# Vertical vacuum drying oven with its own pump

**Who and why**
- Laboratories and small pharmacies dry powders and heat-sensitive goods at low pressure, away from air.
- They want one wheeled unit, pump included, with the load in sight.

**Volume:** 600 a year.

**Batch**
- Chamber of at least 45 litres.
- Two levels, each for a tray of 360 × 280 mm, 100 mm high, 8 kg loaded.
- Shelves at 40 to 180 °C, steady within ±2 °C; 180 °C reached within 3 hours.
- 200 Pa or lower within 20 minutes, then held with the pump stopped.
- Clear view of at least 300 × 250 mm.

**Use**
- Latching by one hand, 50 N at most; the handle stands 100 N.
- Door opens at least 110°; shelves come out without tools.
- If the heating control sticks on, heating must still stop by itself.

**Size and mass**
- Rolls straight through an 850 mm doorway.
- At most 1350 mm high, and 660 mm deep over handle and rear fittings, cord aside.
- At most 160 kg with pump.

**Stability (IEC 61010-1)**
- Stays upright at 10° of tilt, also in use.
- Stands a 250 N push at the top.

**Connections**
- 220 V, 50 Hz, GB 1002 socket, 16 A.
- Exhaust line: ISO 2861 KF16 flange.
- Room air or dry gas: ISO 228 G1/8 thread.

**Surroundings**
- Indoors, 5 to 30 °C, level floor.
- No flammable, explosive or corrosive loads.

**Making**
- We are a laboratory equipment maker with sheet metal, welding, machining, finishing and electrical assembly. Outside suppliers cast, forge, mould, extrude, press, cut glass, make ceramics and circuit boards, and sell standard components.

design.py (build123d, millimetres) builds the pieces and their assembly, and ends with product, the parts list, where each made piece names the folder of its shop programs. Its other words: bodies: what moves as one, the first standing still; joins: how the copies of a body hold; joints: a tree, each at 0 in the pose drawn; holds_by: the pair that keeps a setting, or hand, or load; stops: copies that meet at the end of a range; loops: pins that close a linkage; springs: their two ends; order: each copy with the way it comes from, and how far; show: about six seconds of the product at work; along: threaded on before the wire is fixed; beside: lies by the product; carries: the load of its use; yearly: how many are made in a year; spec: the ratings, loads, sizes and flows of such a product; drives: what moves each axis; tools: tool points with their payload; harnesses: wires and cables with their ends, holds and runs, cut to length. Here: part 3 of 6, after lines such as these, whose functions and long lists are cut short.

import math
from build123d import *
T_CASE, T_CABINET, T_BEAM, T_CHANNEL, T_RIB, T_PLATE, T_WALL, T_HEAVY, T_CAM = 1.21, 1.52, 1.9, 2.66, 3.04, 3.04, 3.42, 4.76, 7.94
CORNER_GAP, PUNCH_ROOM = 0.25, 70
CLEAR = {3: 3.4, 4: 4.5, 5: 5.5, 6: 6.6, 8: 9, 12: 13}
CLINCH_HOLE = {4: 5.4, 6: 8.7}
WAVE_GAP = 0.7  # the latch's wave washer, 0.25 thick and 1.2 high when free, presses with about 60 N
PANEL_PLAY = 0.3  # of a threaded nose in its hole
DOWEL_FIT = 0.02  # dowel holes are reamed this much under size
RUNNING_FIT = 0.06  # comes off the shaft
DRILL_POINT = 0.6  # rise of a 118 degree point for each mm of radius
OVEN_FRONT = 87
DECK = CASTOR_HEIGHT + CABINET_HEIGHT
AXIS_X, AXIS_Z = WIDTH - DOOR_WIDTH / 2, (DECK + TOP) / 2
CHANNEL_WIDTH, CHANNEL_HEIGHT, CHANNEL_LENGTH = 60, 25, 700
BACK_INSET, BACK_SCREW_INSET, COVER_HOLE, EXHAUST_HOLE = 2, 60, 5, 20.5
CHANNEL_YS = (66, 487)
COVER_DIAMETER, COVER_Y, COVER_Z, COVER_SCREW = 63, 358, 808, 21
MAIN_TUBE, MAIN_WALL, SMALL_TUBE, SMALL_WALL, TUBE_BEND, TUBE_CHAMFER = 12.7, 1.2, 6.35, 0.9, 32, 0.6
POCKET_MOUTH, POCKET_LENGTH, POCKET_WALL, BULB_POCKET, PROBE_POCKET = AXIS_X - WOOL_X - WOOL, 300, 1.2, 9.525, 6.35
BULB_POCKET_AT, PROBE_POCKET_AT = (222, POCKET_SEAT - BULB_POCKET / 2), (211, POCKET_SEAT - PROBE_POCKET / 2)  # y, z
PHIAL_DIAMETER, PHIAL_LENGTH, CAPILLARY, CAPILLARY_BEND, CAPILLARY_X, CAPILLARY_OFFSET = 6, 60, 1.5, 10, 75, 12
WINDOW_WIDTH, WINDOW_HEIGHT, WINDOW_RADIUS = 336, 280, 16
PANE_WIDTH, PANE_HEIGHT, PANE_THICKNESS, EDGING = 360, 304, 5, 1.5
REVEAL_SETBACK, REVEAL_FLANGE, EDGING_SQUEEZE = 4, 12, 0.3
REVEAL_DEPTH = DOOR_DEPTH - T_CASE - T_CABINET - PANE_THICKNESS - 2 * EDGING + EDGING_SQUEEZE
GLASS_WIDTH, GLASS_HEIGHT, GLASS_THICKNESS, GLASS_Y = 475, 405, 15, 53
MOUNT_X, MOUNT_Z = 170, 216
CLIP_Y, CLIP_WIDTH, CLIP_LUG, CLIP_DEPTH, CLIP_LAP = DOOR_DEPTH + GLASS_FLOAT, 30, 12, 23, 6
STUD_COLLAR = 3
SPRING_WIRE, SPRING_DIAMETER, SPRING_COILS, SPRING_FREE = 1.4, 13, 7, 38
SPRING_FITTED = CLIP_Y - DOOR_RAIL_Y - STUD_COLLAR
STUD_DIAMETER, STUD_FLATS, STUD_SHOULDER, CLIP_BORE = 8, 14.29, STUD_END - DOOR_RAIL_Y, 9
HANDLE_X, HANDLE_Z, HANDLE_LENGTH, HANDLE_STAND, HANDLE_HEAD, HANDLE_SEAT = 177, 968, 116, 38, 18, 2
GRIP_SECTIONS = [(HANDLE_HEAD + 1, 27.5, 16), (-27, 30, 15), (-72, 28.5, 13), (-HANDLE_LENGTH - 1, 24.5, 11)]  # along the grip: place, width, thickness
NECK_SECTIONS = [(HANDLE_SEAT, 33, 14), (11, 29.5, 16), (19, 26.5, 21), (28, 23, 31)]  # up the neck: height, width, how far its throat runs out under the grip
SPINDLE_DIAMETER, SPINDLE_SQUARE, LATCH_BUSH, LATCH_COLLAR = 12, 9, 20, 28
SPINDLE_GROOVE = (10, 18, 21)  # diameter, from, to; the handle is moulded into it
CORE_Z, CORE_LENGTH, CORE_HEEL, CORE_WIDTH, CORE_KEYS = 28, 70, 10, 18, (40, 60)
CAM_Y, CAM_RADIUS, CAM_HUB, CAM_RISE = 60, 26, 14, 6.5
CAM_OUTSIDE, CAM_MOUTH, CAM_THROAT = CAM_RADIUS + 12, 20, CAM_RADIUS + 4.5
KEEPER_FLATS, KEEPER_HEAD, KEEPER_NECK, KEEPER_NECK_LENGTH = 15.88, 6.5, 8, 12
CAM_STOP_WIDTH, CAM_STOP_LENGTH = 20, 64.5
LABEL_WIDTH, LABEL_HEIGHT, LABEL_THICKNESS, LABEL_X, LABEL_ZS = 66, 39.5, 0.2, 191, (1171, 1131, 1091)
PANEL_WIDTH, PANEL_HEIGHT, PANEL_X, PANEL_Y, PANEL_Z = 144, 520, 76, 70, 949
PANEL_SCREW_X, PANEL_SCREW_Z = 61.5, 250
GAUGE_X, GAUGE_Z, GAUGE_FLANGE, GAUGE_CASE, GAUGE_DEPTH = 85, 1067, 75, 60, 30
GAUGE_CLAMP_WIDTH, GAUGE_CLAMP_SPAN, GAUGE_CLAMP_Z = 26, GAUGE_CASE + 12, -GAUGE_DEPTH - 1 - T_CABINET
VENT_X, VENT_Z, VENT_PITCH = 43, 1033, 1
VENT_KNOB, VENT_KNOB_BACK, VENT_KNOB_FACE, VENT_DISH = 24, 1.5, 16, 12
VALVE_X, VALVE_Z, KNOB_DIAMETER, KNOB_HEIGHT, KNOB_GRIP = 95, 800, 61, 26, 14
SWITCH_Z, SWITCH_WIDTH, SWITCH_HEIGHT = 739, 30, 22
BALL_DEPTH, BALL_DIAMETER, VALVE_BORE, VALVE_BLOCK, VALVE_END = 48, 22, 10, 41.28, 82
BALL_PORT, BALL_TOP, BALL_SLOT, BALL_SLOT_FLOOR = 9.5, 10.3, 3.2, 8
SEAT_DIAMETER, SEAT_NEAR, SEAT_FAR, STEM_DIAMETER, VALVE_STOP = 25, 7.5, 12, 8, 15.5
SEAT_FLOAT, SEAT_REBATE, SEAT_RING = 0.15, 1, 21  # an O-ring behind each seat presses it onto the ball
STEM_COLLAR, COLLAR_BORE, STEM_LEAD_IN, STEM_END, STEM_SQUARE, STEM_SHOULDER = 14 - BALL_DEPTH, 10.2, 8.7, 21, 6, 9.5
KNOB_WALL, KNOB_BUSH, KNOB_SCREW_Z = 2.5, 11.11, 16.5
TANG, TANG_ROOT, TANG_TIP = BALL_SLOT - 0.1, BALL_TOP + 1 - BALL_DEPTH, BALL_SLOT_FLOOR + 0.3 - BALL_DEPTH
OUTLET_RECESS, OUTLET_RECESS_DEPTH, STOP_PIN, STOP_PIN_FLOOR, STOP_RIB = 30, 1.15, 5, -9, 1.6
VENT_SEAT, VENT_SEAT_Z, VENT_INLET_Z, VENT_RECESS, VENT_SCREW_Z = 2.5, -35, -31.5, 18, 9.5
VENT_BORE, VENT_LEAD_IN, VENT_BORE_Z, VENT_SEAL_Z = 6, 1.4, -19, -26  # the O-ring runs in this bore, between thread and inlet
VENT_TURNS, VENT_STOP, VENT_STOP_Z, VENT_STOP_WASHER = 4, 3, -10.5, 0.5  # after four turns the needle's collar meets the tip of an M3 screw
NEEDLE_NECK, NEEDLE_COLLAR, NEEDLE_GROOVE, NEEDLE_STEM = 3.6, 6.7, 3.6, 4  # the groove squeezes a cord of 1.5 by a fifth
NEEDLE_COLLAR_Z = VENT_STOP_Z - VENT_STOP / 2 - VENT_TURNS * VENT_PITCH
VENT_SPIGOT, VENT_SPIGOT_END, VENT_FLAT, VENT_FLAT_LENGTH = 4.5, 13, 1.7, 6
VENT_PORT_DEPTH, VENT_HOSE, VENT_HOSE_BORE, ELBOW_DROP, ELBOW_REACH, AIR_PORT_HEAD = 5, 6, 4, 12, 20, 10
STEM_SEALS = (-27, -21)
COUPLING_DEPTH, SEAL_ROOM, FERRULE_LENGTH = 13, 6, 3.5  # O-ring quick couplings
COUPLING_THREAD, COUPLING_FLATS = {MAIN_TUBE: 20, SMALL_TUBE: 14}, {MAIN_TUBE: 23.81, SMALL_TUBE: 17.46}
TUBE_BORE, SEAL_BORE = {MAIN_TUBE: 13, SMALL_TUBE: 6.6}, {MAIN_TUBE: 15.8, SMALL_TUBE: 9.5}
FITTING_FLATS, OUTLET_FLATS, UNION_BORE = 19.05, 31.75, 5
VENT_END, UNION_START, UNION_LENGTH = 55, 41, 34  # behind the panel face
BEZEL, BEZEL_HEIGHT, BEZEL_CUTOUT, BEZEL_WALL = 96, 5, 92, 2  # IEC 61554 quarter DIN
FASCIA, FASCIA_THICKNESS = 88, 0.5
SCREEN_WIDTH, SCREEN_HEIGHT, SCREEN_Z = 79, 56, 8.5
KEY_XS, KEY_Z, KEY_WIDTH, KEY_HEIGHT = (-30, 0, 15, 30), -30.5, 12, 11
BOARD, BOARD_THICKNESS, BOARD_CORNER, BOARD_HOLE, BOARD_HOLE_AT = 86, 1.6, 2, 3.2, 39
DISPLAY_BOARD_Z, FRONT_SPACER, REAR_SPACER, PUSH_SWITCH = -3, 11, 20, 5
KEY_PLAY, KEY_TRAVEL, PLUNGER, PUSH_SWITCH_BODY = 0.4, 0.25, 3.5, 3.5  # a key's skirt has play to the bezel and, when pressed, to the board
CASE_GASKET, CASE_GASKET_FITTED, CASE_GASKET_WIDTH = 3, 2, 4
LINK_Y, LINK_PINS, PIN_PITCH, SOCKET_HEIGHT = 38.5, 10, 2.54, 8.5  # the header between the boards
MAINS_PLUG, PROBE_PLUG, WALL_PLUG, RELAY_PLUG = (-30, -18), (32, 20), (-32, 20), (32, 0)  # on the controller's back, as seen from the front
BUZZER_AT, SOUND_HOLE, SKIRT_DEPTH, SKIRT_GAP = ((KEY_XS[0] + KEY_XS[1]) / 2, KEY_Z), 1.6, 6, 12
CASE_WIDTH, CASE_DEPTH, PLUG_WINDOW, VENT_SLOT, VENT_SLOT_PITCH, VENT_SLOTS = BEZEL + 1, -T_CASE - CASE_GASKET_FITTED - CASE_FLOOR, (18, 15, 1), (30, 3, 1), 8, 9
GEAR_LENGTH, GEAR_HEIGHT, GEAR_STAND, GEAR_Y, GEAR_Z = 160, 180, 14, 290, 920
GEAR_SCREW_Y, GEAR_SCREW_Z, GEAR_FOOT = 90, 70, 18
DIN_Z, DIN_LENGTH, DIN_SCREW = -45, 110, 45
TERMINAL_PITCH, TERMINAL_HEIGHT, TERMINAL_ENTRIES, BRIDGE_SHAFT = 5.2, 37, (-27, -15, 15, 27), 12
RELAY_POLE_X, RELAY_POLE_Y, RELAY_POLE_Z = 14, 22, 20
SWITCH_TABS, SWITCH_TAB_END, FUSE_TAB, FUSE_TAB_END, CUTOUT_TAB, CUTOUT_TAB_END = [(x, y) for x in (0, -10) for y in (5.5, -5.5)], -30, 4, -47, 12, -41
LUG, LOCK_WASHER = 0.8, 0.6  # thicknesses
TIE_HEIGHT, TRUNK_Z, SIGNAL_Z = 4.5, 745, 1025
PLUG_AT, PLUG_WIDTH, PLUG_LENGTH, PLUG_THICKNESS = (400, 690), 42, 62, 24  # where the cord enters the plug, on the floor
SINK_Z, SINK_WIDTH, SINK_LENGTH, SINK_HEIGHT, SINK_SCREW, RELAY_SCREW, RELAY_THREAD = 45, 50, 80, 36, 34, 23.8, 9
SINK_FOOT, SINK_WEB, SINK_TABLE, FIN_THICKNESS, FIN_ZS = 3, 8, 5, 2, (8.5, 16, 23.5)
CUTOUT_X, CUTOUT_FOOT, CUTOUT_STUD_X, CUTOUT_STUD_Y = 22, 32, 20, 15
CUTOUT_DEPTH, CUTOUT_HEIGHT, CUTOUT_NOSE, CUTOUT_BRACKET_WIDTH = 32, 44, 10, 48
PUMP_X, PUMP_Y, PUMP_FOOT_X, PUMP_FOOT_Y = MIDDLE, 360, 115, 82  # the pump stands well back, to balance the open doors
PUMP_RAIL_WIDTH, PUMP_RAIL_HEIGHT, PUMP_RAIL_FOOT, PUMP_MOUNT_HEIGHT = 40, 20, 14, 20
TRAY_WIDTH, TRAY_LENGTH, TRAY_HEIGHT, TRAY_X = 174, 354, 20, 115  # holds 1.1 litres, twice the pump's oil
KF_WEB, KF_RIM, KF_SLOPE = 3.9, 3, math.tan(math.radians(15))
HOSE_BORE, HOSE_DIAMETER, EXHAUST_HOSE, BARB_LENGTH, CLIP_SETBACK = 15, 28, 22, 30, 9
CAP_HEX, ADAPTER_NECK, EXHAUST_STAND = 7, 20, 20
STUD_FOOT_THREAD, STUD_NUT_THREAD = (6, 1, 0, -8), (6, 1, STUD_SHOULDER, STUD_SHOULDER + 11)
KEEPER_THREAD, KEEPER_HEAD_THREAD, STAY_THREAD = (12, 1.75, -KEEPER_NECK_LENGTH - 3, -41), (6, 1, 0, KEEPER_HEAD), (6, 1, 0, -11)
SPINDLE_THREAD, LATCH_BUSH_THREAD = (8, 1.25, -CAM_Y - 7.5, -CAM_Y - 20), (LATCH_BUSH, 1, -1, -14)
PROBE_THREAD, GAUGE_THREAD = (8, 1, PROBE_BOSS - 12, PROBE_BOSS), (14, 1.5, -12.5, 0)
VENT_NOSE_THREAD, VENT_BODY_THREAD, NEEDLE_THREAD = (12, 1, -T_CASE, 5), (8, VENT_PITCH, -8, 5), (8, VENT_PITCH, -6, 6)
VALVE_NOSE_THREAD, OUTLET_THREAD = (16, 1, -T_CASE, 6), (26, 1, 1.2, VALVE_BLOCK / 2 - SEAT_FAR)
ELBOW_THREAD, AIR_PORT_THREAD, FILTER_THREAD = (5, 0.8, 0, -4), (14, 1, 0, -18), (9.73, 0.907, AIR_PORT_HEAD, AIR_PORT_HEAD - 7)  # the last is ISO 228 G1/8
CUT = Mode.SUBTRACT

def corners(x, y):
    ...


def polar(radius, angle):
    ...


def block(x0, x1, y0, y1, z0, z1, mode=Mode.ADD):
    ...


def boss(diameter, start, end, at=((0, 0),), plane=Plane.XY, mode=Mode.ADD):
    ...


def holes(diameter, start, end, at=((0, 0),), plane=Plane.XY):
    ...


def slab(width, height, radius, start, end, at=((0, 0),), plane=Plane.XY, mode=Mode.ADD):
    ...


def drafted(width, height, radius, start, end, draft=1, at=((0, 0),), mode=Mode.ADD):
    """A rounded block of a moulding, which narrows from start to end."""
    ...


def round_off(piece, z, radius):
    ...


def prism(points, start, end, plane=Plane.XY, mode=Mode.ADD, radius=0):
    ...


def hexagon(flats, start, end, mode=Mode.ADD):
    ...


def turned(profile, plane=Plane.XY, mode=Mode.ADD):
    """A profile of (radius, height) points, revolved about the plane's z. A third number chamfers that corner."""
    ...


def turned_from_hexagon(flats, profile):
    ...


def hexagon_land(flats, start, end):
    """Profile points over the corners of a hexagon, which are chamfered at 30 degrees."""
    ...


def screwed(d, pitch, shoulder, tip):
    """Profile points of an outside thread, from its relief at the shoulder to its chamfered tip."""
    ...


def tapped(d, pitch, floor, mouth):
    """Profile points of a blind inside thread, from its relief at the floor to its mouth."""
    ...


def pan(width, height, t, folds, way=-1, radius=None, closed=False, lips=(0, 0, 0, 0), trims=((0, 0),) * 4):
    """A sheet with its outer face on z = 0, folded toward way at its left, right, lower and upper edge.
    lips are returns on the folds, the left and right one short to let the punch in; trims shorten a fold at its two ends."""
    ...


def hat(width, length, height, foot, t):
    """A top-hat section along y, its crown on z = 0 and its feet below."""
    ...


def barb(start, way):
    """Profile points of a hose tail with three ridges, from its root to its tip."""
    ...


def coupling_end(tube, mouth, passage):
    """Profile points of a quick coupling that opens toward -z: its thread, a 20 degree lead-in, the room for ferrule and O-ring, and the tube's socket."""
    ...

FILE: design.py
def make_short_reveal():
    with BuildPart() as reveal:
        pan(WINDOW_HEIGHT + 2 * (REVEAL_SETBACK - CORNER_GAP), REVEAL_DEPTH, T_CASE, (0, 0, REVEAL_FLANGE, REVEAL_FLANGE), 1)
    return reveal.part


def make_sealing_glass():
    with BuildPart() as glass:
        slab(GLASS_WIDTH, GLASS_HEIGHT, 20, 0, GLASS_THICKNESS)
    return glass.part


def glass_clip_section():
    """An extruded profile, in y and z: the lug for the stud, and the jaws round the padded glass."""
    edge, face = GLASS_HEIGHT / 2 - MOUNT_Z, CLIP_Y - GLASS_Y
    with BuildSketch() as section:
        Polygon((9, 0), (edge - CLIP_LAP, 0), (edge - CLIP_LAP, -CLIP_DEPTH), (-8.5, -CLIP_DEPTH), (-8.5, -CLIP_LUG), (9, -CLIP_LUG), align=None)
        fillet(section.vertices(), 1)
        with Locations((edge - CLIP_LAP, face - GLASS_THICKNESS / 2)):
            RectangleRounded(2 * (CLIP_LAP + EDGING), GLASS_THICKNESS + 2 * EDGING, 1, mode=CUT)
    return section.sketch


def make_glass_clip():
    section = Plane.YZ * glass_clip_section()
    with BuildPart() as clip:
        extrude(section, CLIP_WIDTH / 2, both=True)
        holes(CLIP_BORE, -CLIP_LUG, 0)
    return clip.part


def make_clip_pad():
    edge, face = GLASS_HEIGHT / 2 - MOUNT_Z, CLIP_Y - GLASS_Y
    with BuildPart() as pad:
        block(-CLIP_WIDTH / 2, CLIP_WIDTH / 2, edge - CLIP_LAP, edge + EDGING, face + EDGING, face - GLASS_THICKNESS - EDGING)
        fillet(pad.edges().filter_by(Axis.X).group_by(Axis.Y)[-1], 1)
        block(-CLIP_WIDTH / 2, CLIP_WIDTH / 2, edge - CLIP_LAP, edge, face, face - GLASS_THICKNESS, CUT)
    return pad.part


def make_glass_stud():
    r = STUD_DIAMETER / 2
    with BuildPart() as stud:
        turned_from_hexagon(STUD_FLATS, [(0, STUD_FOOT_THREAD[3]), *screwed(*STUD_FOOT_THREAD)[::-1], *hexagon_land(STUD_FLATS, 0, STUD_COLLAR),
                                         (r, STUD_COLLAR), (r, STUD_SHOULDER, 0.2), *screwed(*STUD_NUT_THREAD), (0, STUD_NUT_THREAD[3])])
    return stud.part


def make_glass_spring():
    with BuildPart() as spring:
        boss(SPRING_DIAMETER, 0, SPRING_FITTED)
        holes(SPRING_DIAMETER - 2 * SPRING_WIRE, 0, SPRING_FITTED)
    return spring.part


def spindle_head(mode):
    _, start, end = SPINDLE_GROOVE
    boss(SPINDLE_DIAMETER - RUNNING_FIT, 0, start, mode=mode)
    boss(*SPINDLE_GROOVE, mode=mode)
    boss(SPINDLE_DIAMETER - RUNNING_FIT, end, CORE_Z, mode=mode)
    spindle_square(CORE_Z, CORE_Z + T_HEAVY, mode)


def spindle_square(start, end, mode=Mode.ADD, tight=0):
    with BuildSketch(Plane.XY.offset(start)) as square:
        Rectangle(SPINDLE_SQUARE - tight, SPINDLE_SQUARE - tight)
        Circle((SPINDLE_DIAMETER - RUNNING_FIT - tight) / 2, mode=Mode.INTERSECT)
    extrude(square.sketch, end - start, mode=mode)


def make_handle_core():  # the steel arm that the grip is moulded over
    with BuildPart() as core:
        slab(CORE_WIDTH, CORE_LENGTH + CORE_HEEL, 8, 0, T_HEAVY, [(0, (CORE_HEEL - CORE_LENGTH) / 2)])
        spindle_square(0, T_HEAVY, CUT, tight=0.05)
        holes(6, 0, T_HEAVY, [(0, -y) for y in CORE_KEYS])  # the moulding keys through these
    return core.part


def make_door_handle():
    core = Pos(0, 0, CORE_Z) * make_handle_core()
    with BuildPart() as handle:
        for y, width, thickness in GRIP_SECTIONS:
            with BuildSketch(Plane.XZ.offset(-y)):
                x, crown, back = width / 2, 1, HANDLE_STAND - thickness
                with BuildLine():
                    ThreePointArc((-x, HANDLE_STAND - crown), (0, HANDLE_STAND), (x, HANDLE_STAND - crown))
                    Line((x, HANDLE_STAND - crown), (x, back + crown))
                    ThreePointArc((x, back + crown), (0, back), (-x, back + crown))
                    Line((-x, back + crown), (-x, HANDLE_STAND - crown))
                make_face()
        loft()
        boss(HANDLE_HEAD + HANDLE_LENGTH, 0, HANDLE_STAND + 1, [(0, (HANDLE_HEAD - HANDLE_LENGTH) / 2)], mode=Mode.INTERSECT)  # crowned ends
        fillet(handle.edges().sort_by(SortBy.LENGTH)[:4], 8)
        back, *_, front = handle.faces().sort_by(Axis.Z)
        fillet(back.edges() + front.edges(), 4)
        for z, width, throat in NECK_SECTIONS:
            with BuildSketch(Plane.XY.offset(z)) as section:
                length = HANDLE_HEAD - 1 + throat
                with Locations((0, length / 2 - throat)):
                    Ellipse(width + throat / 2, length / 2)
                    Rectangle(width, 2 * length, mode=Mode.INTERSECT)
                fillet(section.vertices(), 9)
        loft()
        turned([(0, 0), (2 * HANDLE_HEAD, 0), (2 * HANDLE_HEAD, HANDLE_SEAT + 1), (SPINDLE_DIAMETER / 2 + 1, HANDLE_SEAT), (0, HANDLE_SEAT)], mode=CUT)  # draft under the hub
        spindle_head(CUT)
        add(core, mode=CUT)
    return handle.part


def make_latch_spindle():
    *_, shoulder, tip = SPINDLE_THREAD
    with BuildPart() as spindle:
        spindle_head(Mode.ADD)
        boss(SPINDLE_DIAMETER - RUNNING_FIT, -CAM_Y, 0)
        spindle_square(shoulder, -CAM_Y)
        turned([(0, shoulder), *screwed(*SPINDLE_THREAD), (0, tip)])
    return spindle.part


def make_latch_bush():
    r, bore, end, (*_, land, tip) = LATCH_BUSH / 2, SPINDLE_DIAMETER / 2, WAVE_GAP - CAM_Y, LATCH_BUSH_THREAD
    with BuildPart() as bush:
        turned([(bore, HANDLE_SEAT, 0.4), (LATCH_COLLAR / 2, HANDLE_SEAT, 0.4), (LATCH_COLLAR / 2, 0), (r, 0), (r, land),
                *screwed(*LATCH_BUSH_THREAD), (r - 1, tip), (r - 1, end, 0.5), (bore, end, 0.3)])
    return bush.part


def latch_cam_blank():
    """A hook. Its arm passes behind the keeper's head, and the floor of its throat stops on the keeper's neck."""
    floor = -KEEPER_NECK / 2
    with BuildPart() as blank:
        with BuildSketch(mode=Mode.PRIVATE) as throat:
            Circle(CAM_THROAT)
            split(bisect_by=Plane.YZ.offset(floor))
        with BuildSketch() as outline:
            Circle(CAM_OUTSIDE)
            Polygon((-CAM_HUB, 0), (-CAM_HUB, -60), (CAM_MOUTH, -60), (CAM_MOUTH, 0), align=None, mode=Mode.INTERSECT)
            add(throat.sketch, mode=CUT)
            Circle(CAM_HUB)
            fillet(outline.vertices().group_by(Axis.X)[-1], 1.5)
            fillet(outline.vertices().filter_by_position(Axis.X, floor - 0.1, floor + 0.1), 2.5)
            fillet(outline.vertices().sort_by_distance((-CAM_HUB, -CAM_OUTSIDE, 0))[0], 3)
            Rectangle(SPINDLE_SQUARE + 0.1, SPINDLE_SQUARE + 0.1, mode=CUT)
        extrude(outline.sketch, -T_CAM)
    return blank.part


def make_latch_cam():
    blank = latch_cam_blank()
    with BuildPart() as cam:
        add(blank)
        prism([(0, 0), (CAM_MOUTH, 0), (CAM_MOUTH, -CAM_RISE)], CAM_HUB + 1, CAM_OUTSIDE + 1, Plane.XZ, CUT)  # the ramp on the arm draws the door in from where the springs first resist
    return cam.part


def make_cam_stop():  # it stands on the inside of the door's face and comes out through the lip
    with BuildPart() as bar:
        slab(CAM_STOP_LENGTH, CAM_STOP_WIDTH, 1, -T_PLATE / 2, T_PLATE / 2, [(CAM_STOP_LENGTH / 2, 0)])
    return bar.part


def make_latch_keeper():  # screwed in or out to set the glass's pressure on the gasket
    (d, pitch, _, tip), neck = KEEPER_THREAD, KEEPER_NECK / 2
    with BuildPart() as keeper:
        turned([(0, tip), (d / 2, tip, 0.7 * pitch), (d / 2, -KEEPER_NECK_LENGTH, 0.5), (neck, -KEEPER_NECK_LENGTH, 0.8), (neck, 0), *screwed(*KEEPER_HEAD_THREAD), (0, KEEPER_HEAD)])
    return keeper.part


def make_keeper_head():  # screwed home with thread locker; the cam's ramp slides under it
    r = KEEPER_HEAD_THREAD[0] / 2
    with BuildPart() as head:
        turned_from_hexagon(KEEPER_FLATS, [(r, 0, 0.1), *hexagon_land(KEEPER_FLATS, 0, KEEPER_HEAD), (r, KEEPER_HEAD, 0.1)])
    return head.part


def make_warning_label():
    with BuildPart() as label:
        slab(LABEL_WIDTH, LABEL_HEIGHT, 2, 0, LABEL_THICKNESS)
    return label.part


# ================================================================ control column: z = 0 is the panel's face
def make_control_panel():
    t, face = T_CASE, Plane.XY.shift_origin((-PANEL_X, -PANEL_Z, 0))  # holes are placed by the machine's x and z
    pin = polar(VALVE_STOP, 45)
    with BuildPart() as panel:
        pan(PANEL_WIDTH, PANEL_HEIGHT, t, (OVEN_FRONT - PANEL_Y,) * 4, closed=True)
        holes(CLEAR[4], -t, 0, corners(PANEL_SCREW_X, PANEL_SCREW_Z))
        holes(GAUGE_CASE + 1, -t, 0, [(GAUGE_X, GAUGE_Z)], face)
        holes(VENT_NOSE_THREAD[0] + PANEL_PLAY, -t, 0, [(VENT_X, VENT_Z)], face)
        holes(VALVE_NOSE_THREAD[0] + PANEL_PLAY, -t, 0, [(VALVE_X, VALVE_Z)], face)
        holes(STOP_PIN + PANEL_PLAY, -t, 0, [(VALVE_X + pin[0], VALVE_Z + pin[1])], face)
        slab(BEZEL_CUTOUT, BEZEL_CUTOUT, 0, -t, 0, [(PANEL_X, AXIS_Z)], face, CUT)
        slab(SWITCH_WIDTH, SWITCH_HEIGHT, 0, -t, 0, [(PANEL_X, SWITCH_Z)], face, CUT)
    return panel.part


def make_gauge_case():
    r, case = GAUGE_FLANGE / 2, GAUGE_CASE / 2
    with BuildPart() as gauge:
        turned([(0, -6), (27, -6), (27, 0.5), (28, 0.5), (28, 2.5), (30, 4), (33, 4), (36, 2.6), (r, 1), (r, 0), (case, 0), (case, -GAUGE_DEPTH), (7, -GAUGE_DEPTH), (7, -52), (0, -52)])
        holes(3, -52, -34)
        holes(2.1, -12, -6)
    return gauge.part


def make_gauge_dial():
    with BuildPart() as dial:
        boss(54, -6, -5)
        holes(3, -6, -5)
        with BuildSketch(Plane.XY.offset(-5)):
            with PolarLocations(21.5, 26, -45, 270, endpoint=True):
                Rectangle(3, 0.5)
            with PolarLocations(20, 6, -45, 270, endpoint=True):
                Rectangle(6, 0.9)
        extrude(amount=-0.3, mode=CUT)
    return dial.part


def make_gauge_pointer():
    with BuildPart() as pointer:
        prism([(-6, -1.2), (22, -0.4), (22, 0.4), (-6, 1.2)], -3.6, -3, Plane.XY.rotated((0, 0, -45)))
        boss(5, -4, -2.5)
        boss(2, -12, -4)
    return pointer.part


def make_gauge_clamp():
    leg = -GAUGE_CLAMP_Z - T_CASE
    with BuildPart() as clamp:
        pan(GAUGE_CLAMP_WIDTH, GAUGE_CLAMP_SPAN, T_CABINET, (0, 0, leg, leg), 1)
        holes(GAUGE_THREAD[0] + 0.5, 0, T_CABINET)
    return clamp.part


def make_gauge_union():  # takes the gauge's M14 x 1.5 stem
    coupling = coupling_end(SMALL_TUBE, -UNION_LENGTH, UNION_BORE)
    with BuildPart() as union:
        turned_from_hexagon(FITTING_FLATS, [*hexagon_land(FITTING_FLATS, 0, coupling[0][1]), *coupling, (UNION_BORE / 2, GAUGE_THREAD[2]), *tapped(*GAUGE_THREAD)])
    return union.part


def coupling_nut_thread(tube):
    return COUPLING_THREAD[tube], 1, 0, 9


def coupling_nut(tube):
    flats, bore, inside = COUPLING_FLATS[tube], TUBE_BORE[tube] / 2, coupling_nut_thread(tube)
    turned_from_hexagon(flats, [*hexagon_land(flats, inside[3], -3), (bore, -3, 0.6), (bore, 0), *tapped(*inside)])


def make_small_coupling_nut():
    with BuildPart() as nut:
        coupling_nut(SMALL_TUBE)
    return nut.part


def make_large_coupling_nut():
    with BuildPart() as nut:
        coupling_nut(MAIN_TUBE)
    return nut.part


def ferrule(tube):
    bore, r = TUBE_BORE[tube] / 2, (SEAL_BORE[tube] - 0.1) / 2
    turned([(bore, 0, 0.3), (r, 0, 0.2), (r, FERRULE_LENGTH, 0.2), (bore, FERRULE_LENGTH, 0.2)])


def make_small_ferrule():
    with BuildPart() as ring:
        ferrule(SMALL_TUBE)
    return ring.part


def make_large_ferrule():
    with BuildPart() as ring:
        ferrule(MAIN_TUBE)
    return ring.part


def make_vent_body():
    (d, pitch, floor, mouth), seat, bore = VENT_BODY_THREAD, VENT_SEAT / 2, VENT_BORE / 2
    core, coupling = (d - pitch) / 2, coupling_end(SMALL_TUBE, -VENT_END, VENT_SEAT)
    with BuildPart() as body:
        turned_from_hexagon(FITTING_FLATS, [*screwed(*VENT_NOSE_THREAD)[::-1], *hexagon_land(FITTING_FLATS, -T_CASE, coupling[0][1]), *coupling,
                                            (seat, VENT_SEAT_Z), (bore, VENT_SEAT_Z + (bore - seat) * DRILL_POINT), (bore, VENT_BORE_Z - VENT_LEAD_IN), (core, VENT_BORE_Z),
                                            (core, floor), (d / 2, floor), (d / 2, mouth, 0.2)])
        holes(VENT_STOP, -FITTING_FLATS / 2, 0, [(0, VENT_STOP_Z)], Plane.XZ)  # stop screw
        holes(ELBOW_THREAD[0] - ELBOW_THREAD[1], 0, FITTING_FLATS / 2, [(0, VENT_INLET_Z)], Plane.XZ)  # port for the elbow
        holes(ELBOW_THREAD[0], FITTING_FLATS / 2 - VENT_PORT_DEPTH, FITTING_FLATS / 2, [(0, VENT_INLET_Z)], Plane.XZ)
    return body.part


def make_vent_elbow():
    d, _, _, tip = ELBOW_THREAD
    with BuildPart() as elbow:
        boss(d, tip, 0)
        hexagon(10, 0, 4)
        boss(9, 4, ELBOW_DROP)
        boss(2 * VENT_HOSE, -VENT_HOSE, ELBOW_REACH, [(0, ELBOW_DROP)], Plane.YZ)
        holes(VENT_SEAT, tip, ELBOW_DROP)
        holes(VENT_HOSE_BORE, -2, ELBOW_REACH, [(0, ELBOW_DROP)], Plane.YZ)
    return elbow.part


def make_air_port():
    d, _, _, tip = AIR_PORT_THREAD
    with BuildPart() as port:
        boss(d, tip, 0)
        hexagon(17, 0, AIR_PORT_HEAD)
        holes(VENT_HOSE_BORE, tip, AIR_PORT_HEAD)
        holes(FILTER_THREAD[0], *FILTER_THREAD[2:])
    return port.part


def make_air_filter():
    d, _, shoulder, tip = FILTER_THREAD
    with BuildPart() as breather:
        boss(d, tip, shoulder)
        hexagon(13, shoulder, shoulder + 6)
        holes(7, tip, shoulder + 4)
        holes(1.6, shoulder, shoulder + 6, [(0, 0), *(polar(2.4, 60 * k) for k in range(6))])
    return breather.part


def make_vent_needle():  # from the knob: thread, a neck for the stop screw, collar, a land with the O-ring's groove, and the point
    (d, _, start, end), spigot, seal = NEEDLE_THREAD, (VENT_SPIGOT - RUNNING_FIT) / 2, VENT_SEAL_Z
    neck, collar, land, groove, stem = (size / 2 for size in (NEEDLE_NECK, NEEDLE_COLLAR, VENT_BORE - 2 * RUNNING_FIT, NEEDLE_GROOVE, NEEDLE_STEM))
    with BuildPart() as needle:
        turned([(0, VENT_SPIGOT_END), (spigot, VENT_SPIGOT_END, 0.3), (spigot, end), (d / 2, end, 0.3), (d / 2, start, d / 2 - collar), (neck, start),
                (neck, NEEDLE_COLLAR_Z), (collar, NEEDLE_COLLAR_Z), (collar, NEEDLE_COLLAR_Z - 2), (land, NEEDLE_COLLAR_Z - 2.5),
                (land, seal + 1), (groove, seal + 1), (groove, seal - 1), (land, seal - 1), (land, seal - 2.5, 0.3), (stem, seal - 2.5),
                (stem, VENT_SEAT_Z + 2), (VENT_SEAT - stem, VENT_SEAT_Z - 2), (0, VENT_SEAT_Z - 2)])
        block(-spigot, spigot, -spigot, -VENT_FLAT, VENT_SPIGOT_END - VENT_FLAT_LENGTH, VENT_SPIGOT_END, CUT)  # flat for the set screw
    return needle.part


def make_vent_knob():
    shoulder = NEEDLE_THREAD[3]
    with BuildPart() as knob:
        boss(VENT_KNOB, VENT_KNOB_BACK, VENT_KNOB_FACE)
        fillet(knob.edges().sort_by(Axis.Z)[-1], 3)
        holes(VENT_DISH, VENT_KNOB_FACE - 0.6, VENT_KNOB_FACE)
        holes(VENT_RECESS, VENT_KNOB_BACK, shoulder)  # over the panel nut
        holes(VENT_SPIGOT, shoulder, VENT_SPIGOT_END + 0.5)
        holes(3, 0, VENT_KNOB / 2, [(0, VENT_SCREW_Z)], Plane.XZ)  # set screw
    return knob.part

def make_valve_body():
    half, ball, stem = VALVE_BLOCK / 2, [(0, -BALL_DEPTH)], STEM_DIAMETER / 2
    front, rear, coupling = 18 - BALL_DEPTH, -18 - BALL_DEPTH, coupling_end(MAIN_TUBE, -VALVE_END, COLLAR_BORE)
    with BuildPart() as body:
        turned([*screwed(*VALVE_NOSE_THREAD)[::-1], (20, -T_CASE, 0.5), (20, front), (30, front), (30, rear), (11, rear), (11, coupling[0][1], 0.4), *coupling,
                (COLLAR_BORE / 2, STEM_COLLAR), (STEM_LEAD_IN / 2, STEM_COLLAR), (stem, STEM_COLLAR + 0.6), (stem, VALVE_NOSE_THREAD[3], 0.3)])  # the stem goes in from the rear
        block(-half, half, -half, half, -VALVE_END, VALVE_NOSE_THREAD[3], Mode.INTERSECT)
        holes(SEAT_DIAMETER, -SEAT_FAR, half, ball, Plane.XZ)
        holes(OUTLET_THREAD[0], SEAT_FAR - 1.5, half, ball, Plane.XZ)
        holes(OUTLET_RECESS, half - OUTLET_RECESS_DEPTH, half, ball, Plane.XZ)
        holes(STOP_PIN - DOWEL_FIT, STOP_PIN_FLOOR - 2, 0, [polar(VALVE_STOP, 45)])
    return body.part


def make_valve_ball():  # an L port: always open to the rear, and to the outlet after a quarter turn
    r = BALL_DIAMETER / 2
    with BuildPart() as ball:
        Sphere(r)
        split(bisect_by=Plane.XY.offset(BALL_TOP), keep=Keep.BOTTOM)
        holes(VALVE_BORE, -r, 5.5)
        holes(BALL_PORT, -r, 0, plane=Plane.YZ)
        block(-BALL_SLOT / 2, BALL_SLOT / 2, -r, r, BALL_SLOT_FLOOR, r, CUT)
    return ball.part


def make_valve_seat():
    bore, r, back = (VALVE_BORE + 1) / 2, (SEAT_DIAMETER - 0.1) / 2, SEAT_FAR - SEAT_FLOAT
    with BuildPart() as seat:
        turned([(bore, SEAT_NEAR), (r, SEAT_NEAR, 0.4), (r, back - SEAT_REBATE), (SEAT_RING / 2, back - SEAT_REBATE), (SEAT_RING / 2, back), (bore, back)])
        Sphere(BALL_DIAMETER / 2, mode=CUT)
    return seat.part


def valve_stem_blank():
    r, collar = (STEM_DIAMETER - RUNNING_FIT) / 2, COLLAR_BORE / 2 - 0.1
    grooves = [point for z in STEM_SEALS for point in ((r, z - 1), (2.8, z - 1), (2.8, z + 1), (r, z + 1))]
    with BuildPart() as blank:
        turned([(0, TANG_TIP), (collar, TANG_TIP), (collar, STEM_COLLAR, 0.2), (r, STEM_COLLAR), *grooves, (r, STEM_END - 1.2), (r - 0.5, STEM_END), (0, STEM_END)])
    return blank.part


def make_valve_stem():
    blank = valve_stem_blank()
    with BuildPart() as stem:
        add(blank)
        for side in (-1, 1):  # tang
            block(side * TANG / 2, side * COLLAR_BORE, -COLLAR_BORE, COLLAR_BORE, TANG_TIP, TANG_ROOT, CUT)
        with BuildSketch(Plane.XY.offset(STEM_SHOULDER)):  # square for the knob
            Circle(STEM_DIAMETER)
            Rectangle(STEM_SQUARE - RUNNING_FIT, STEM_SQUARE - RUNNING_FIT, mode=CUT)
        extrude(amount=STEM_END - STEM_SHOULDER, mode=CUT)
    return stem.part


def make_valve_outlet():
    (d, _, land, spigot), bore = OUTLET_THREAD, VALVE_BORE / 2
    with BuildPart() as outlet:
        turned_from_hexagon(OUTLET_FLATS, [(bore, spigot, 0.3), *screwed(*OUTLET_THREAD)[::-1], (d / 2, land), (d / 2, 0), *hexagon_land(OUTLET_FLATS, 0, -CAP_HEX),
                                           *barb(-CAP_HEX, -1), (bore, -CAP_HEX - BARB_LENGTH, 0.3)])
    return outlet.part


def knob_bush_blank():
    with BuildPart() as blank:
        slab(KNOB_BUSH, KNOB_BUSH, 0.5, STEM_SHOULDER, KNOB_HEIGHT - KNOB_WALL)
        slab(STEM_SQUARE, STEM_SQUARE, 0, STEM_SHOULDER, KNOB_HEIGHT - KNOB_WALL, mode=CUT)
    return blank.part


def make_knob_bush():  # moulded into the knob; it takes the stem's square and the set screw
    blank = knob_bush_blank()
    with BuildPart() as bush:
        add(blank)
        holes(3, -KNOB_BUSH / 2, 0, [(0, KNOB_SCREW_Z)], Plane.YZ)
    return bush.part


def knob_stop_rib():  # a ring that is open for a quarter turn; the stop pin meets it end on
    edge, roof, half, draft = 1.5, KNOB_HEIGHT - KNOB_WALL, STOP_RIB / 2, 0.25
    with BuildPart() as rib:
        turned([(VALVE_STOP - half, edge), (VALVE_STOP + half, edge), (VALVE_STOP + half + draft, roof), (VALVE_STOP - half - draft, roof)])
        for side in (-1, 1):  # it rises to the roof only inside the grip
            block(side * (KNOB_GRIP - 1) / 2, side * KNOB_DIAMETER, -KNOB_DIAMETER, KNOB_DIAMETER, STEM_SHOULDER, roof, CUT)
        with BuildSketch(Plane.XY.offset(edge)):
            with BuildLine(mode=Mode.PRIVATE) as track:
                CenterArc((0, 0), VALVE_STOP, -45, 90)
            SlotArc(track.edge(), STOP_PIN + 0.1)
        extrude(amount=STEM_SHOULDER - edge, taper=0.6, mode=CUT)
    return rib.part


def valve_knob_moulding():
    r, roof, hub, rib = KNOB_DIAMETER / 2, KNOB_HEIGHT - KNOB_WALL, KNOB_BUSH / 2 + 1, knob_stop_rib()
    with BuildPart() as knob:
        turned([(0, 1), (r, 1), (r - 0.1, 7), (r - 2, 9.5), (12, STEM_SHOULDER + KNOB_WALL), (0, STEM_SHOULDER + KNOB_WALL)])
        drafted(KNOB_GRIP + 2, KNOB_DIAMETER - 1, 6, 7, KNOB_HEIGHT, 2.5)
        fillet(knob.edges(Select.NEW), 1.5)
        fillet(knob.edges().group_by(Axis.Z)[-1], 3)
        holes(3.5, KNOB_HEIGHT - 0.6, KNOB_HEIGHT, [(0, r - 7)])  # index dot
        turned([(0, 1), (r - KNOB_WALL, 1), (r - KNOB_WALL - 0.3, 6.5), (12, STEM_SHOULDER), (0, STEM_SHOULDER)], mode=CUT)  # hollow behind
        fillet(knob.edges().filter_by_position(Axis.Z, 6.49, 6.51), 1.2)
        for side in (-1, 1):  # the grip is cored out at both sides of the bush
            for z, width, near, far in ((6, KNOB_GRIP - 2, hub, r - 3), (roof, KNOB_GRIP - 3.5, hub + 0.2, r - 3.8)):
                with BuildSketch(Plane.XY.offset(z)), Locations((0, side * (near + far) / 2)):
                    RectangleRounded(width, far - near, 0.8)
            loft(mode=CUT)
        round_off(knob, roof, 0.6)
        slab(KNOB_BUSH, KNOB_BUSH, 0.5, STEM_SHOULDER, roof, mode=CUT)
        add(rib)
    return knob.part


def make_valve_knob():
    moulding = valve_knob_moulding()
    with BuildPart() as knob:
        add(moulding)
        holes(CLEAR[3], -KNOB_GRIP, 0, [(0, KNOB_SCREW_Z)], Plane.YZ)
    return knob.part


def make_switch_body():
    with BuildPart() as body:
        slab(33, 26, 1.5, 0, 2)
        slab(SWITCH_WIDTH - 0.2, SWITCH_HEIGHT - 0.2, 0, -20, 0)
        for side in (-1, 1):  # snap catches
            prism([(side * 14.9, -T_CASE), (side * 15.6, -T_CASE), (side * 14.9, -8)], -4, 4, Plane.XZ)
        slab(0.8, 6.3, 0, SWITCH_TAB_END, -20, SWITCH_TABS)
        slab(23, 16, 0, -8, 2, mode=CUT)
        holes(2.1, -9.5, 9.5, [(0, -1)], Plane.XZ)
    return body.part


def make_switch_rocker():
    with BuildPart() as rocker:
        prism([(-10.5, -3), (10.5, -3), (10.5, 2.3), (0, 2.8), (-9.5, 6), (-10.5, 2)], -7.7, 7.7, Plane.XZ)
        boss(2, -9.4, 9.4, [(0, -1)], Plane.XZ)
    return rocker.part


def key_places():
    return [(x, KEY_Z) for x in KEY_XS]


def board_holes():
    return corners(BOARD_HOLE_AT, BOARD_HOLE_AT)


def make_controller_bezel():
    inside, skirt, pocket = BEZEL_HEIGHT - BEZEL_WALL - FASCIA_THICKNESS, BEZEL_CUTOUT - 0.8, BEZEL / 2 - BEZEL_WALL - (SKIRT_GAP - 1) / 2
    with BuildPart() as bezel:
        drafted(BEZEL, BEZEL, 2, 0, BEZEL_HEIGHT, 1.5)
        drafted(skirt, skirt - 2 * SKIRT_GAP, 0.6, 0, -SKIRT_DEPTH)  # the skirt stops short of the cored corners
        drafted(skirt - 2 * SKIRT_GAP, skirt, 0.6, 0, -SKIRT_DEPTH)
        fillet(bezel.faces().filter_by_position(Axis.Z, -0.01, 0.01)[0].inner_wires().edges(), 0.4)
        drafted(skirt - 2.6, skirt - 2.6, 0.8, -SKIRT_DEPTH, inside, mode=CUT)
        drafted(SKIRT_GAP - 1, SKIRT_GAP - 1, 1, 0, inside, at=corners(pocket, pocket), mode=CUT)
        for x, y in board_holes():  # bosses for brass inserts
            turned([(0, inside), (3.5, inside), (3.4, DISPLAY_BOARD_Z), (2, DISPLAY_BOARD_Z), (1.95, inside - 0.5), (0, inside - 0.5)], Plane.XY.shift_origin((x, y, 0)))
        round_off(bezel, inside, 0.6)
        slab(FASCIA + 0.8, FASCIA + 0.8, 1.4, BEZEL_HEIGHT - FASCIA_THICKNESS, BEZEL_HEIGHT, mode=CUT)
        round_off(bezel, BEZEL_HEIGHT - FASCIA_THICKNESS, 0.3)
        slab(SCREEN_WIDTH - 7, SCREEN_HEIGHT - 8, 1, inside, BEZEL_HEIGHT, [(0, SCREEN_Z)], mode=CUT)
        slab(KEY_WIDTH + 0.6, KEY_HEIGHT + 0.6, 1.8, inside, BEZEL_HEIGHT, key_places(), mode=CUT)
        holes(SOUND_HOLE, inside, BEZEL_HEIGHT, [(0, 0), *corners(2.4, 2.4)], Plane.XY.shift_origin(BUZZER_AT))  # over the buzzer
    return bezel.part


def make_controller_fascia():
    with BuildPart() as fascia:
        slab(FASCIA, FASCIA, 1, 0, FASCIA_THICKNESS)
        slab(SCREEN_WIDTH + 0.3, SCREEN_HEIGHT + 0.3, 1.5, 0, FASCIA_THICKNESS, [(0, SCREEN_Z)], mode=CUT)
        slab(SCREEN_WIDTH, KEY_HEIGHT + 3, 1.5, 0, FASCIA_THICKNESS, [(0, KEY_Z)], mode=CUT)
    return fascia.part


def make_screen_lens():
    with BuildPart() as lens:
        slab(SCREEN_WIDTH, SCREEN_HEIGHT, 1.5, 0, FASCIA_THICKNESS)
    return lens.part


def make_display():
    with BuildPart() as display:
        slab(SCREEN_WIDTH - 3, SCREEN_HEIGHT - 4, 0, 0, 5.3)
    return display.part


def make_controller_key():
    shoulder, face = BEZEL_HEIGHT - BEZEL_WALL - FASCIA_THICKNESS - DISPLAY_BOARD_Z - KEY_PLAY, BEZEL_HEIGHT + 1 - DISPLAY_BOARD_Z
    with BuildPart() as key:
        slab(KEY_WIDTH + 2.6, KEY_HEIGHT, 1.5, KEY_TRAVEL + KEY_PLAY, shoulder)  # skirt
        slab(KEY_WIDTH, KEY_HEIGHT, 1.5, shoulder, face)
        fillet(key.edges().group_by(Axis.Z)[-1], 0.6)
        slab(KEY_WIDTH - 2.5, KEY_HEIGHT - 3, 1, 0, PUSH_SWITCH_BODY + 0.4, mode=CUT)  # over the push switch
        holes(PLUNGER - 0.3, 0, PUSH_SWITCH)  # grips the plunger
    return key.part


def make_push_switch():
    with BuildPart() as switch:
        slab(6, 6, 0.3, 0, PUSH_SWITCH_BODY)
        holes(PLUNGER + 1.6, 1.5 - KEY_TRAVEL, 2.5)
        holes(PLUNGER + 0.1, 2.5, PUSH_SWITCH_BODY)
    return switch.part


def make_switch_plunger():
    with BuildPart() as plunger:
        boss(PLUNGER + 1.5, 1.5, 2.5)
        boss(PLUNGER, 2.5, PUSH_SWITCH)
    return plunger.part


def link_pins():
    return [((k - (LINK_PINS - 1) / 2) * PIN_PITCH, 0) for k in range(LINK_PINS)]


def make_board_header():
    with BuildPart() as header:
        slab(LINK_PINS * PIN_PITCH, PIN_PITCH, 0, 0, FRONT_SPACER - SOCKET_HEIGHT)
        slab(0.64, 0.64, 0, 0, SOCKET_HEIGHT, link_pins())
    return header.part


def make_board_socket():
    with BuildPart() as socket:
        slab(LINK_PINS * PIN_PITCH, PIN_PITCH, 0, 0, SOCKET_HEIGHT)
        slab(0.64, 1, 0, 2, SOCKET_HEIGHT, link_pins(), mode=CUT)
    return socket.part


def bare_board():
    slab(BOARD, BOARD, BOARD_CORNER, 0, BOARD_THICKNESS)
    holes(BOARD_HOLE, 0, BOARD_THICKNESS, board_holes())


def make_display_board():
    with BuildPart() as board:
        bare_board()
    return board.part


def make_power_board():
    with BuildPart() as board:
        bare_board()
    return board.part


def make_case_gasket():  # squeezed by a third, it keeps the bezel tight on the panel
    outside = BEZEL_CUTOUT + 2 * CASE_GASKET_WIDTH
    with BuildPart() as gasket:
        slab(outside, outside, CASE_GASKET_WIDTH + 1, 0, CASE_GASKET)
        slab(BEZEL_CUTOUT, BEZEL_CUTOUT, 1, 0, CASE_GASKET, mode=CUT)
    return gasket.part


def make_controller_case():  # its rim presses the gasket onto the back of the panel
    floor, back = -CASE_DEPTH, -CASE_DEPTH - BEZEL_WALL
    with BuildPart() as case:
        drafted(CASE_WIDTH, CASE_WIDTH, 4, 0, back)
        drafted(CASE_WIDTH - 2 * BEZEL_WALL, CASE_WIDTH - 2 * BEZEL_WALL, 2, 0, floor, mode=CUT)
        round_off(case, floor, 1.2)
        round_off(case, back, 3)
        holes(CLEAR[3], back, floor, board_holes())
        slab(*PLUG_WINDOW, back, floor, [MAINS_PLUG, PROBE_PLUG, WALL_PLUG, RELAY_PLUG], mode=CUT)
        slab(*VENT_SLOT, back, floor, [(0, (k - VENT_SLOTS // 2) * VENT_SLOT_PITCH) for k in range(VENT_SLOTS)], mode=CUT)
    return case.part


# ================================================================ electrics in the bay
def make_mounting_plate():
    with BuildPart() as plate:
        hat(GEAR_LENGTH, GEAR_HEIGHT, GEAR_STAND, GEAR_FOOT, T_CABINET)
        holes(COVER_HOLE, -GEAR_STAND, 0, corners(GEAR_SCREW_Y, GEAR_SCREW_Z))
        holes(CLINCH_HOLE[4], -T_CABINET, 0, gear_nuts())
    return plate.part


def gear_nuts():
    return [(-DIN_SCREW, DIN_Z), (DIN_SCREW, DIN_Z), (-SINK_SCREW, SINK_Z), (SINK_SCREW, SINK_Z)]


def make_din_rail():  # EN 60715, 35 x 7.5
    half = [(13.5, 0), (13.5, 6.5), (17.5, 6.5), (17.5, 7.5), (12.5, 7.5), (12.5, 1)]
    with BuildPart() as rail:
        prism(half + [(-y, z) for y, z in reversed(half)], -DIN_LENGTH / 2, DIN_LENGTH / 2, Plane.YZ)
        holes(CLEAR[4], 0, 1, [(-DIN_SCREW, 0), (DIN_SCREW, 0)])
    return rail.part


def rail_block(width, reach, height):
    half = [(17.5, 7.5), (17.5, 6.5), (16.9, 6.5), (17.6, 3.5), (reach, 3.5), (reach, height - 8), (reach - 4, height)]
    prism(half + [(-y, z) for y, z in reversed(half)], -width / 2, width / 2, Plane.YZ)


def make_terminal():
    with BuildPart() as terminal:
        rail_block(TERMINAL_PITCH, 36, TERMINAL_HEIGHT)
        holes(3.6, TERMINAL_HEIGHT - 10, TERMINAL_HEIGHT, [(0, y) for y in TERMINAL_ENTRIES])
        slab(3, 1, 0, TERMINAL_HEIGHT - BRIDGE_SHAFT, TERMINAL_HEIGHT, mode=CUT)
    return terminal.part


def make_bridge():
    with BuildPart() as bridge:
        slab(2 * TERMINAL_PITCH - 1, 3, 0.5, 0, 4)
        slab(3, 1.04, 0, -BRIDGE_SHAFT, 0, [(side * TERMINAL_PITCH / 2, 0) for side in (-1, 1)])
    return bridge.part


def make_end_stop():
    with BuildPart() as stop:
        rail_block(TERMINAL_PITCH, 24, 34)
    return stop.part


def heat_sink_section():
    """An extruded profile, in x and z: foot, web, three pairs of fins, and the table for the relay."""
    with BuildSketch() as section:
        for z, width, thickness in [(0, 2 * SINK_SCREW + 14, SINK_FOOT), (0, SINK_WEB, SINK_HEIGHT), (SINK_HEIGHT - SINK_TABLE, SINK_WIDTH, SINK_TABLE),
                                    *((z, SINK_WIDTH, FIN_THICKNESS) for z in FIN_ZS)]:
            with Locations((0, z + thickness / 2)):
                Rectangle(width, thickness)
        fillet(section.vertices(), 0.8)
    return section.sketch


def make_heat_sink():
    section = Plane.XZ * heat_sink_section()
    with BuildPart() as sink:
        extrude(section, SINK_LENGTH / 2, both=True)
        holes(CLEAR[4], 0, SINK_FOOT, [(-SINK_SCREW, 0), (SINK_SCREW, 0)])
        holes(4, SINK_HEIGHT - RELAY_THREAD, SINK_HEIGHT, [(0, -RELAY_SCREW), (0, RELAY_SCREW)])
        holes(3.3, SINK_HEIGHT - RELAY_THREAD - 3, SINK_HEIGHT, [(0, -RELAY_SCREW), (0, RELAY_SCREW)])
    return sink.part


def make_relay():
    with BuildPart() as relay:
        slab(45, 58, 2, 0, 23)
        slab(11, 22, 5, 3, 23, [(0, -29), (0, 29)], mode=CUT)
        slab(13, 14, 1, 17, 23, corners(RELAY_POLE_X, RELAY_POLE_Y + 1), mode=CUT)
        for diameter, start, end in ((7, -3, 0), (3.9, 0, LUG), (7, LUG, 3)):  # terminal screws
            boss(diameter, RELAY_POLE_Z + start, RELAY_POLE_Z + end, corners(RELAY_POLE_X, RELAY_POLE_Y))
        slab(7, 1, 0, RELAY_POLE_Z + 2, RELAY_POLE_Z + 3, corners(RELAY_POLE_X, RELAY_POLE_Y), mode=CUT)
        holes(CLEAR[4], 0, 3, [(0, -RELAY_SCREW), (0, RELAY_SCREW)])
    return relay.part


def make_cutout_bracket():
    height, length = COVER_Z - DECK - T_CASE, CUTOUT_FOOT
    with BuildPart() as bracket:
        pan(length, CUTOUT_BRACKET_WIDTH, T_BEAM, (height + CUTOUT_HEIGHT / 2, 0, 0, 0), 1)
        holes(CLEAR[4], 0, T_BEAM, [(CUTOUT_STUD_X - length / 2, side * CUTOUT_STUD_Y) for side in (-1, 1)])
        holes(CUTOUT_NOSE + PANEL_PLAY, -length / 2, T_BEAM - length / 2, [(0, height)], Plane.YZ)
    return bracket.part


def make_cutout():
    with BuildPart() as cutout:
        slab(36, CUTOUT_HEIGHT, 3, -CUTOUT_DEPTH, 0)
        boss(CUTOUT_NOSE, 0, 9)
        boss(5, 9, 15)
        slab(0.8, 6.3, 0, CUTOUT_TAB_END, -CUTOUT_DEPTH, [(0, -CUTOUT_TAB), (0, CUTOUT_TAB)])
    return cutout.part


def make_capillary():  # from the back of the cut-out, down, forward and into the pocket
    x, end = CAPILLARY_X - CAPILLARY_ROOT.X, Vector(POCKET_MOUTH + POCKET_LENGTH - PHIAL_LENGTH, *BULB_POCKET_AT) - CAPILLARY_ROOT
    with BuildPart() as capillary:
        with BuildLine() as path:
            FilletPolyline((0, 0, 0), (x, 0, 0), (x, 0, end.Z), (x, end.Y, end.Z), end, radius=CAPILLARY_BEND)
        with BuildSketch(Plane.YZ) as section:
            Circle(CAPILLARY / 2)
        sweep(section.sketch, path.wire())
    return capillary.part


def make_fuse_holder():
    with BuildPart() as holder:
        turned([(0, 12), (7, 12), (7.5, 3), (10, 3), (10, 0), (8, 0), (8, -12), (6.5, -12), (6.5, -38), (0, -38)])
        slab(0.8, 6.3, 0, FUSE_TAB_END, -38, [(-FUSE_TAB, 0), (FUSE_TAB, 0)])
    return holder.part


def make_gland():
    with BuildPart() as gland:
        turned([(4, -8), (8, -8), (8, 0), (7.6, 0), (7.6, 5.5), (10.6, 5.5), (10.6, 19), (7.6, 25), (4, 25)])
        hexagon(19, 0, 3.5)
        holes(8, 0, 3.5)
    return gland.part


def make_tie_mount():
    with BuildPart() as mount:
        slab(19, 19, 2, 0, 1.5)
        slab(8, 8, 0.5, 1.5, TIE_HEIGHT)
        slab(8, 4, 0, 1.5, TIE_HEIGHT - 1.2, mode=CUT)
        slab(4, 8, 0, 1.5, TIE_HEIGHT - 1.2, mode=CUT)
    return mount.part


def make_mains_plug():
    head = PLUG_LENGTH - PLUG_WIDTH / 2
    with BuildPart() as plug:
        slab(PLUG_WIDTH, PLUG_WIDTH, 14, 0, PLUG_THICKNESS, [(head, 0)])
        fillet(plug.edges().group_by(Axis.Z)[0], 5)
        turned([(0, 0), (5, 0), (7, head), (0, head)], Plane.YZ.shift_origin((0, 0, PLUG_THICKNESS / 2)))
        with BuildSketch(Plane.XY.offset(PLUG_THICKNESS)):
            with Locations((head, 0)), PolarLocations(11.1, 3):
                Rectangle(8.1, 1.8)
        extrude(amount=19)
    return plug.part


# ================================================================ pump and its lines
def make_pump_rail():
    with BuildPart() as rail:
        hat(PUMP_RAIL_WIDTH, CHANNEL_YS[1] - CHANNEL_YS[0] - CHANNEL_WIDTH - 1, PUMP_RAIL_HEIGHT, PUMP_RAIL_FOOT, T_CABINET)
        holes(CLINCH_HOLE[6], -T_CABINET, 0, [(0, PUMP_Y + side * PUMP_FOOT_Y - sum(CHANNEL_YS) / 2) for side in (-1, 1)])
    return rail.part


def make_drip_tray():  # it stands loose under the pump's drain cock and lifts out through the door; its corners are closed with oil-proof sealant
    with BuildPart() as tray:
        pan(TRAY_WIDTH, TRAY_LENGTH, T_CASE, (TRAY_HEIGHT,) * 4, 1, closed=True)
    return tray.part


def make_pump_mount():
    with BuildPart() as mount:
        boss(25, 0, PUMP_MOUNT_HEIGHT)
        boss(6, -10, PUMP_MOUNT_HEIGHT + 15)
    return mount.part


def kf_flange(outside, recess, tube):
    """Profile points of a KF flange whose face is z = 0 and whose neck rises to +z."""
    return [(0, 2.5), (recess / 2, 2.5), (recess / 2, 0), (outside / 2, 0), (outside / 2, KF_RIM), (tube / 2, KF_RIM + (outside - tube) / 2 * KF_SLOPE)]
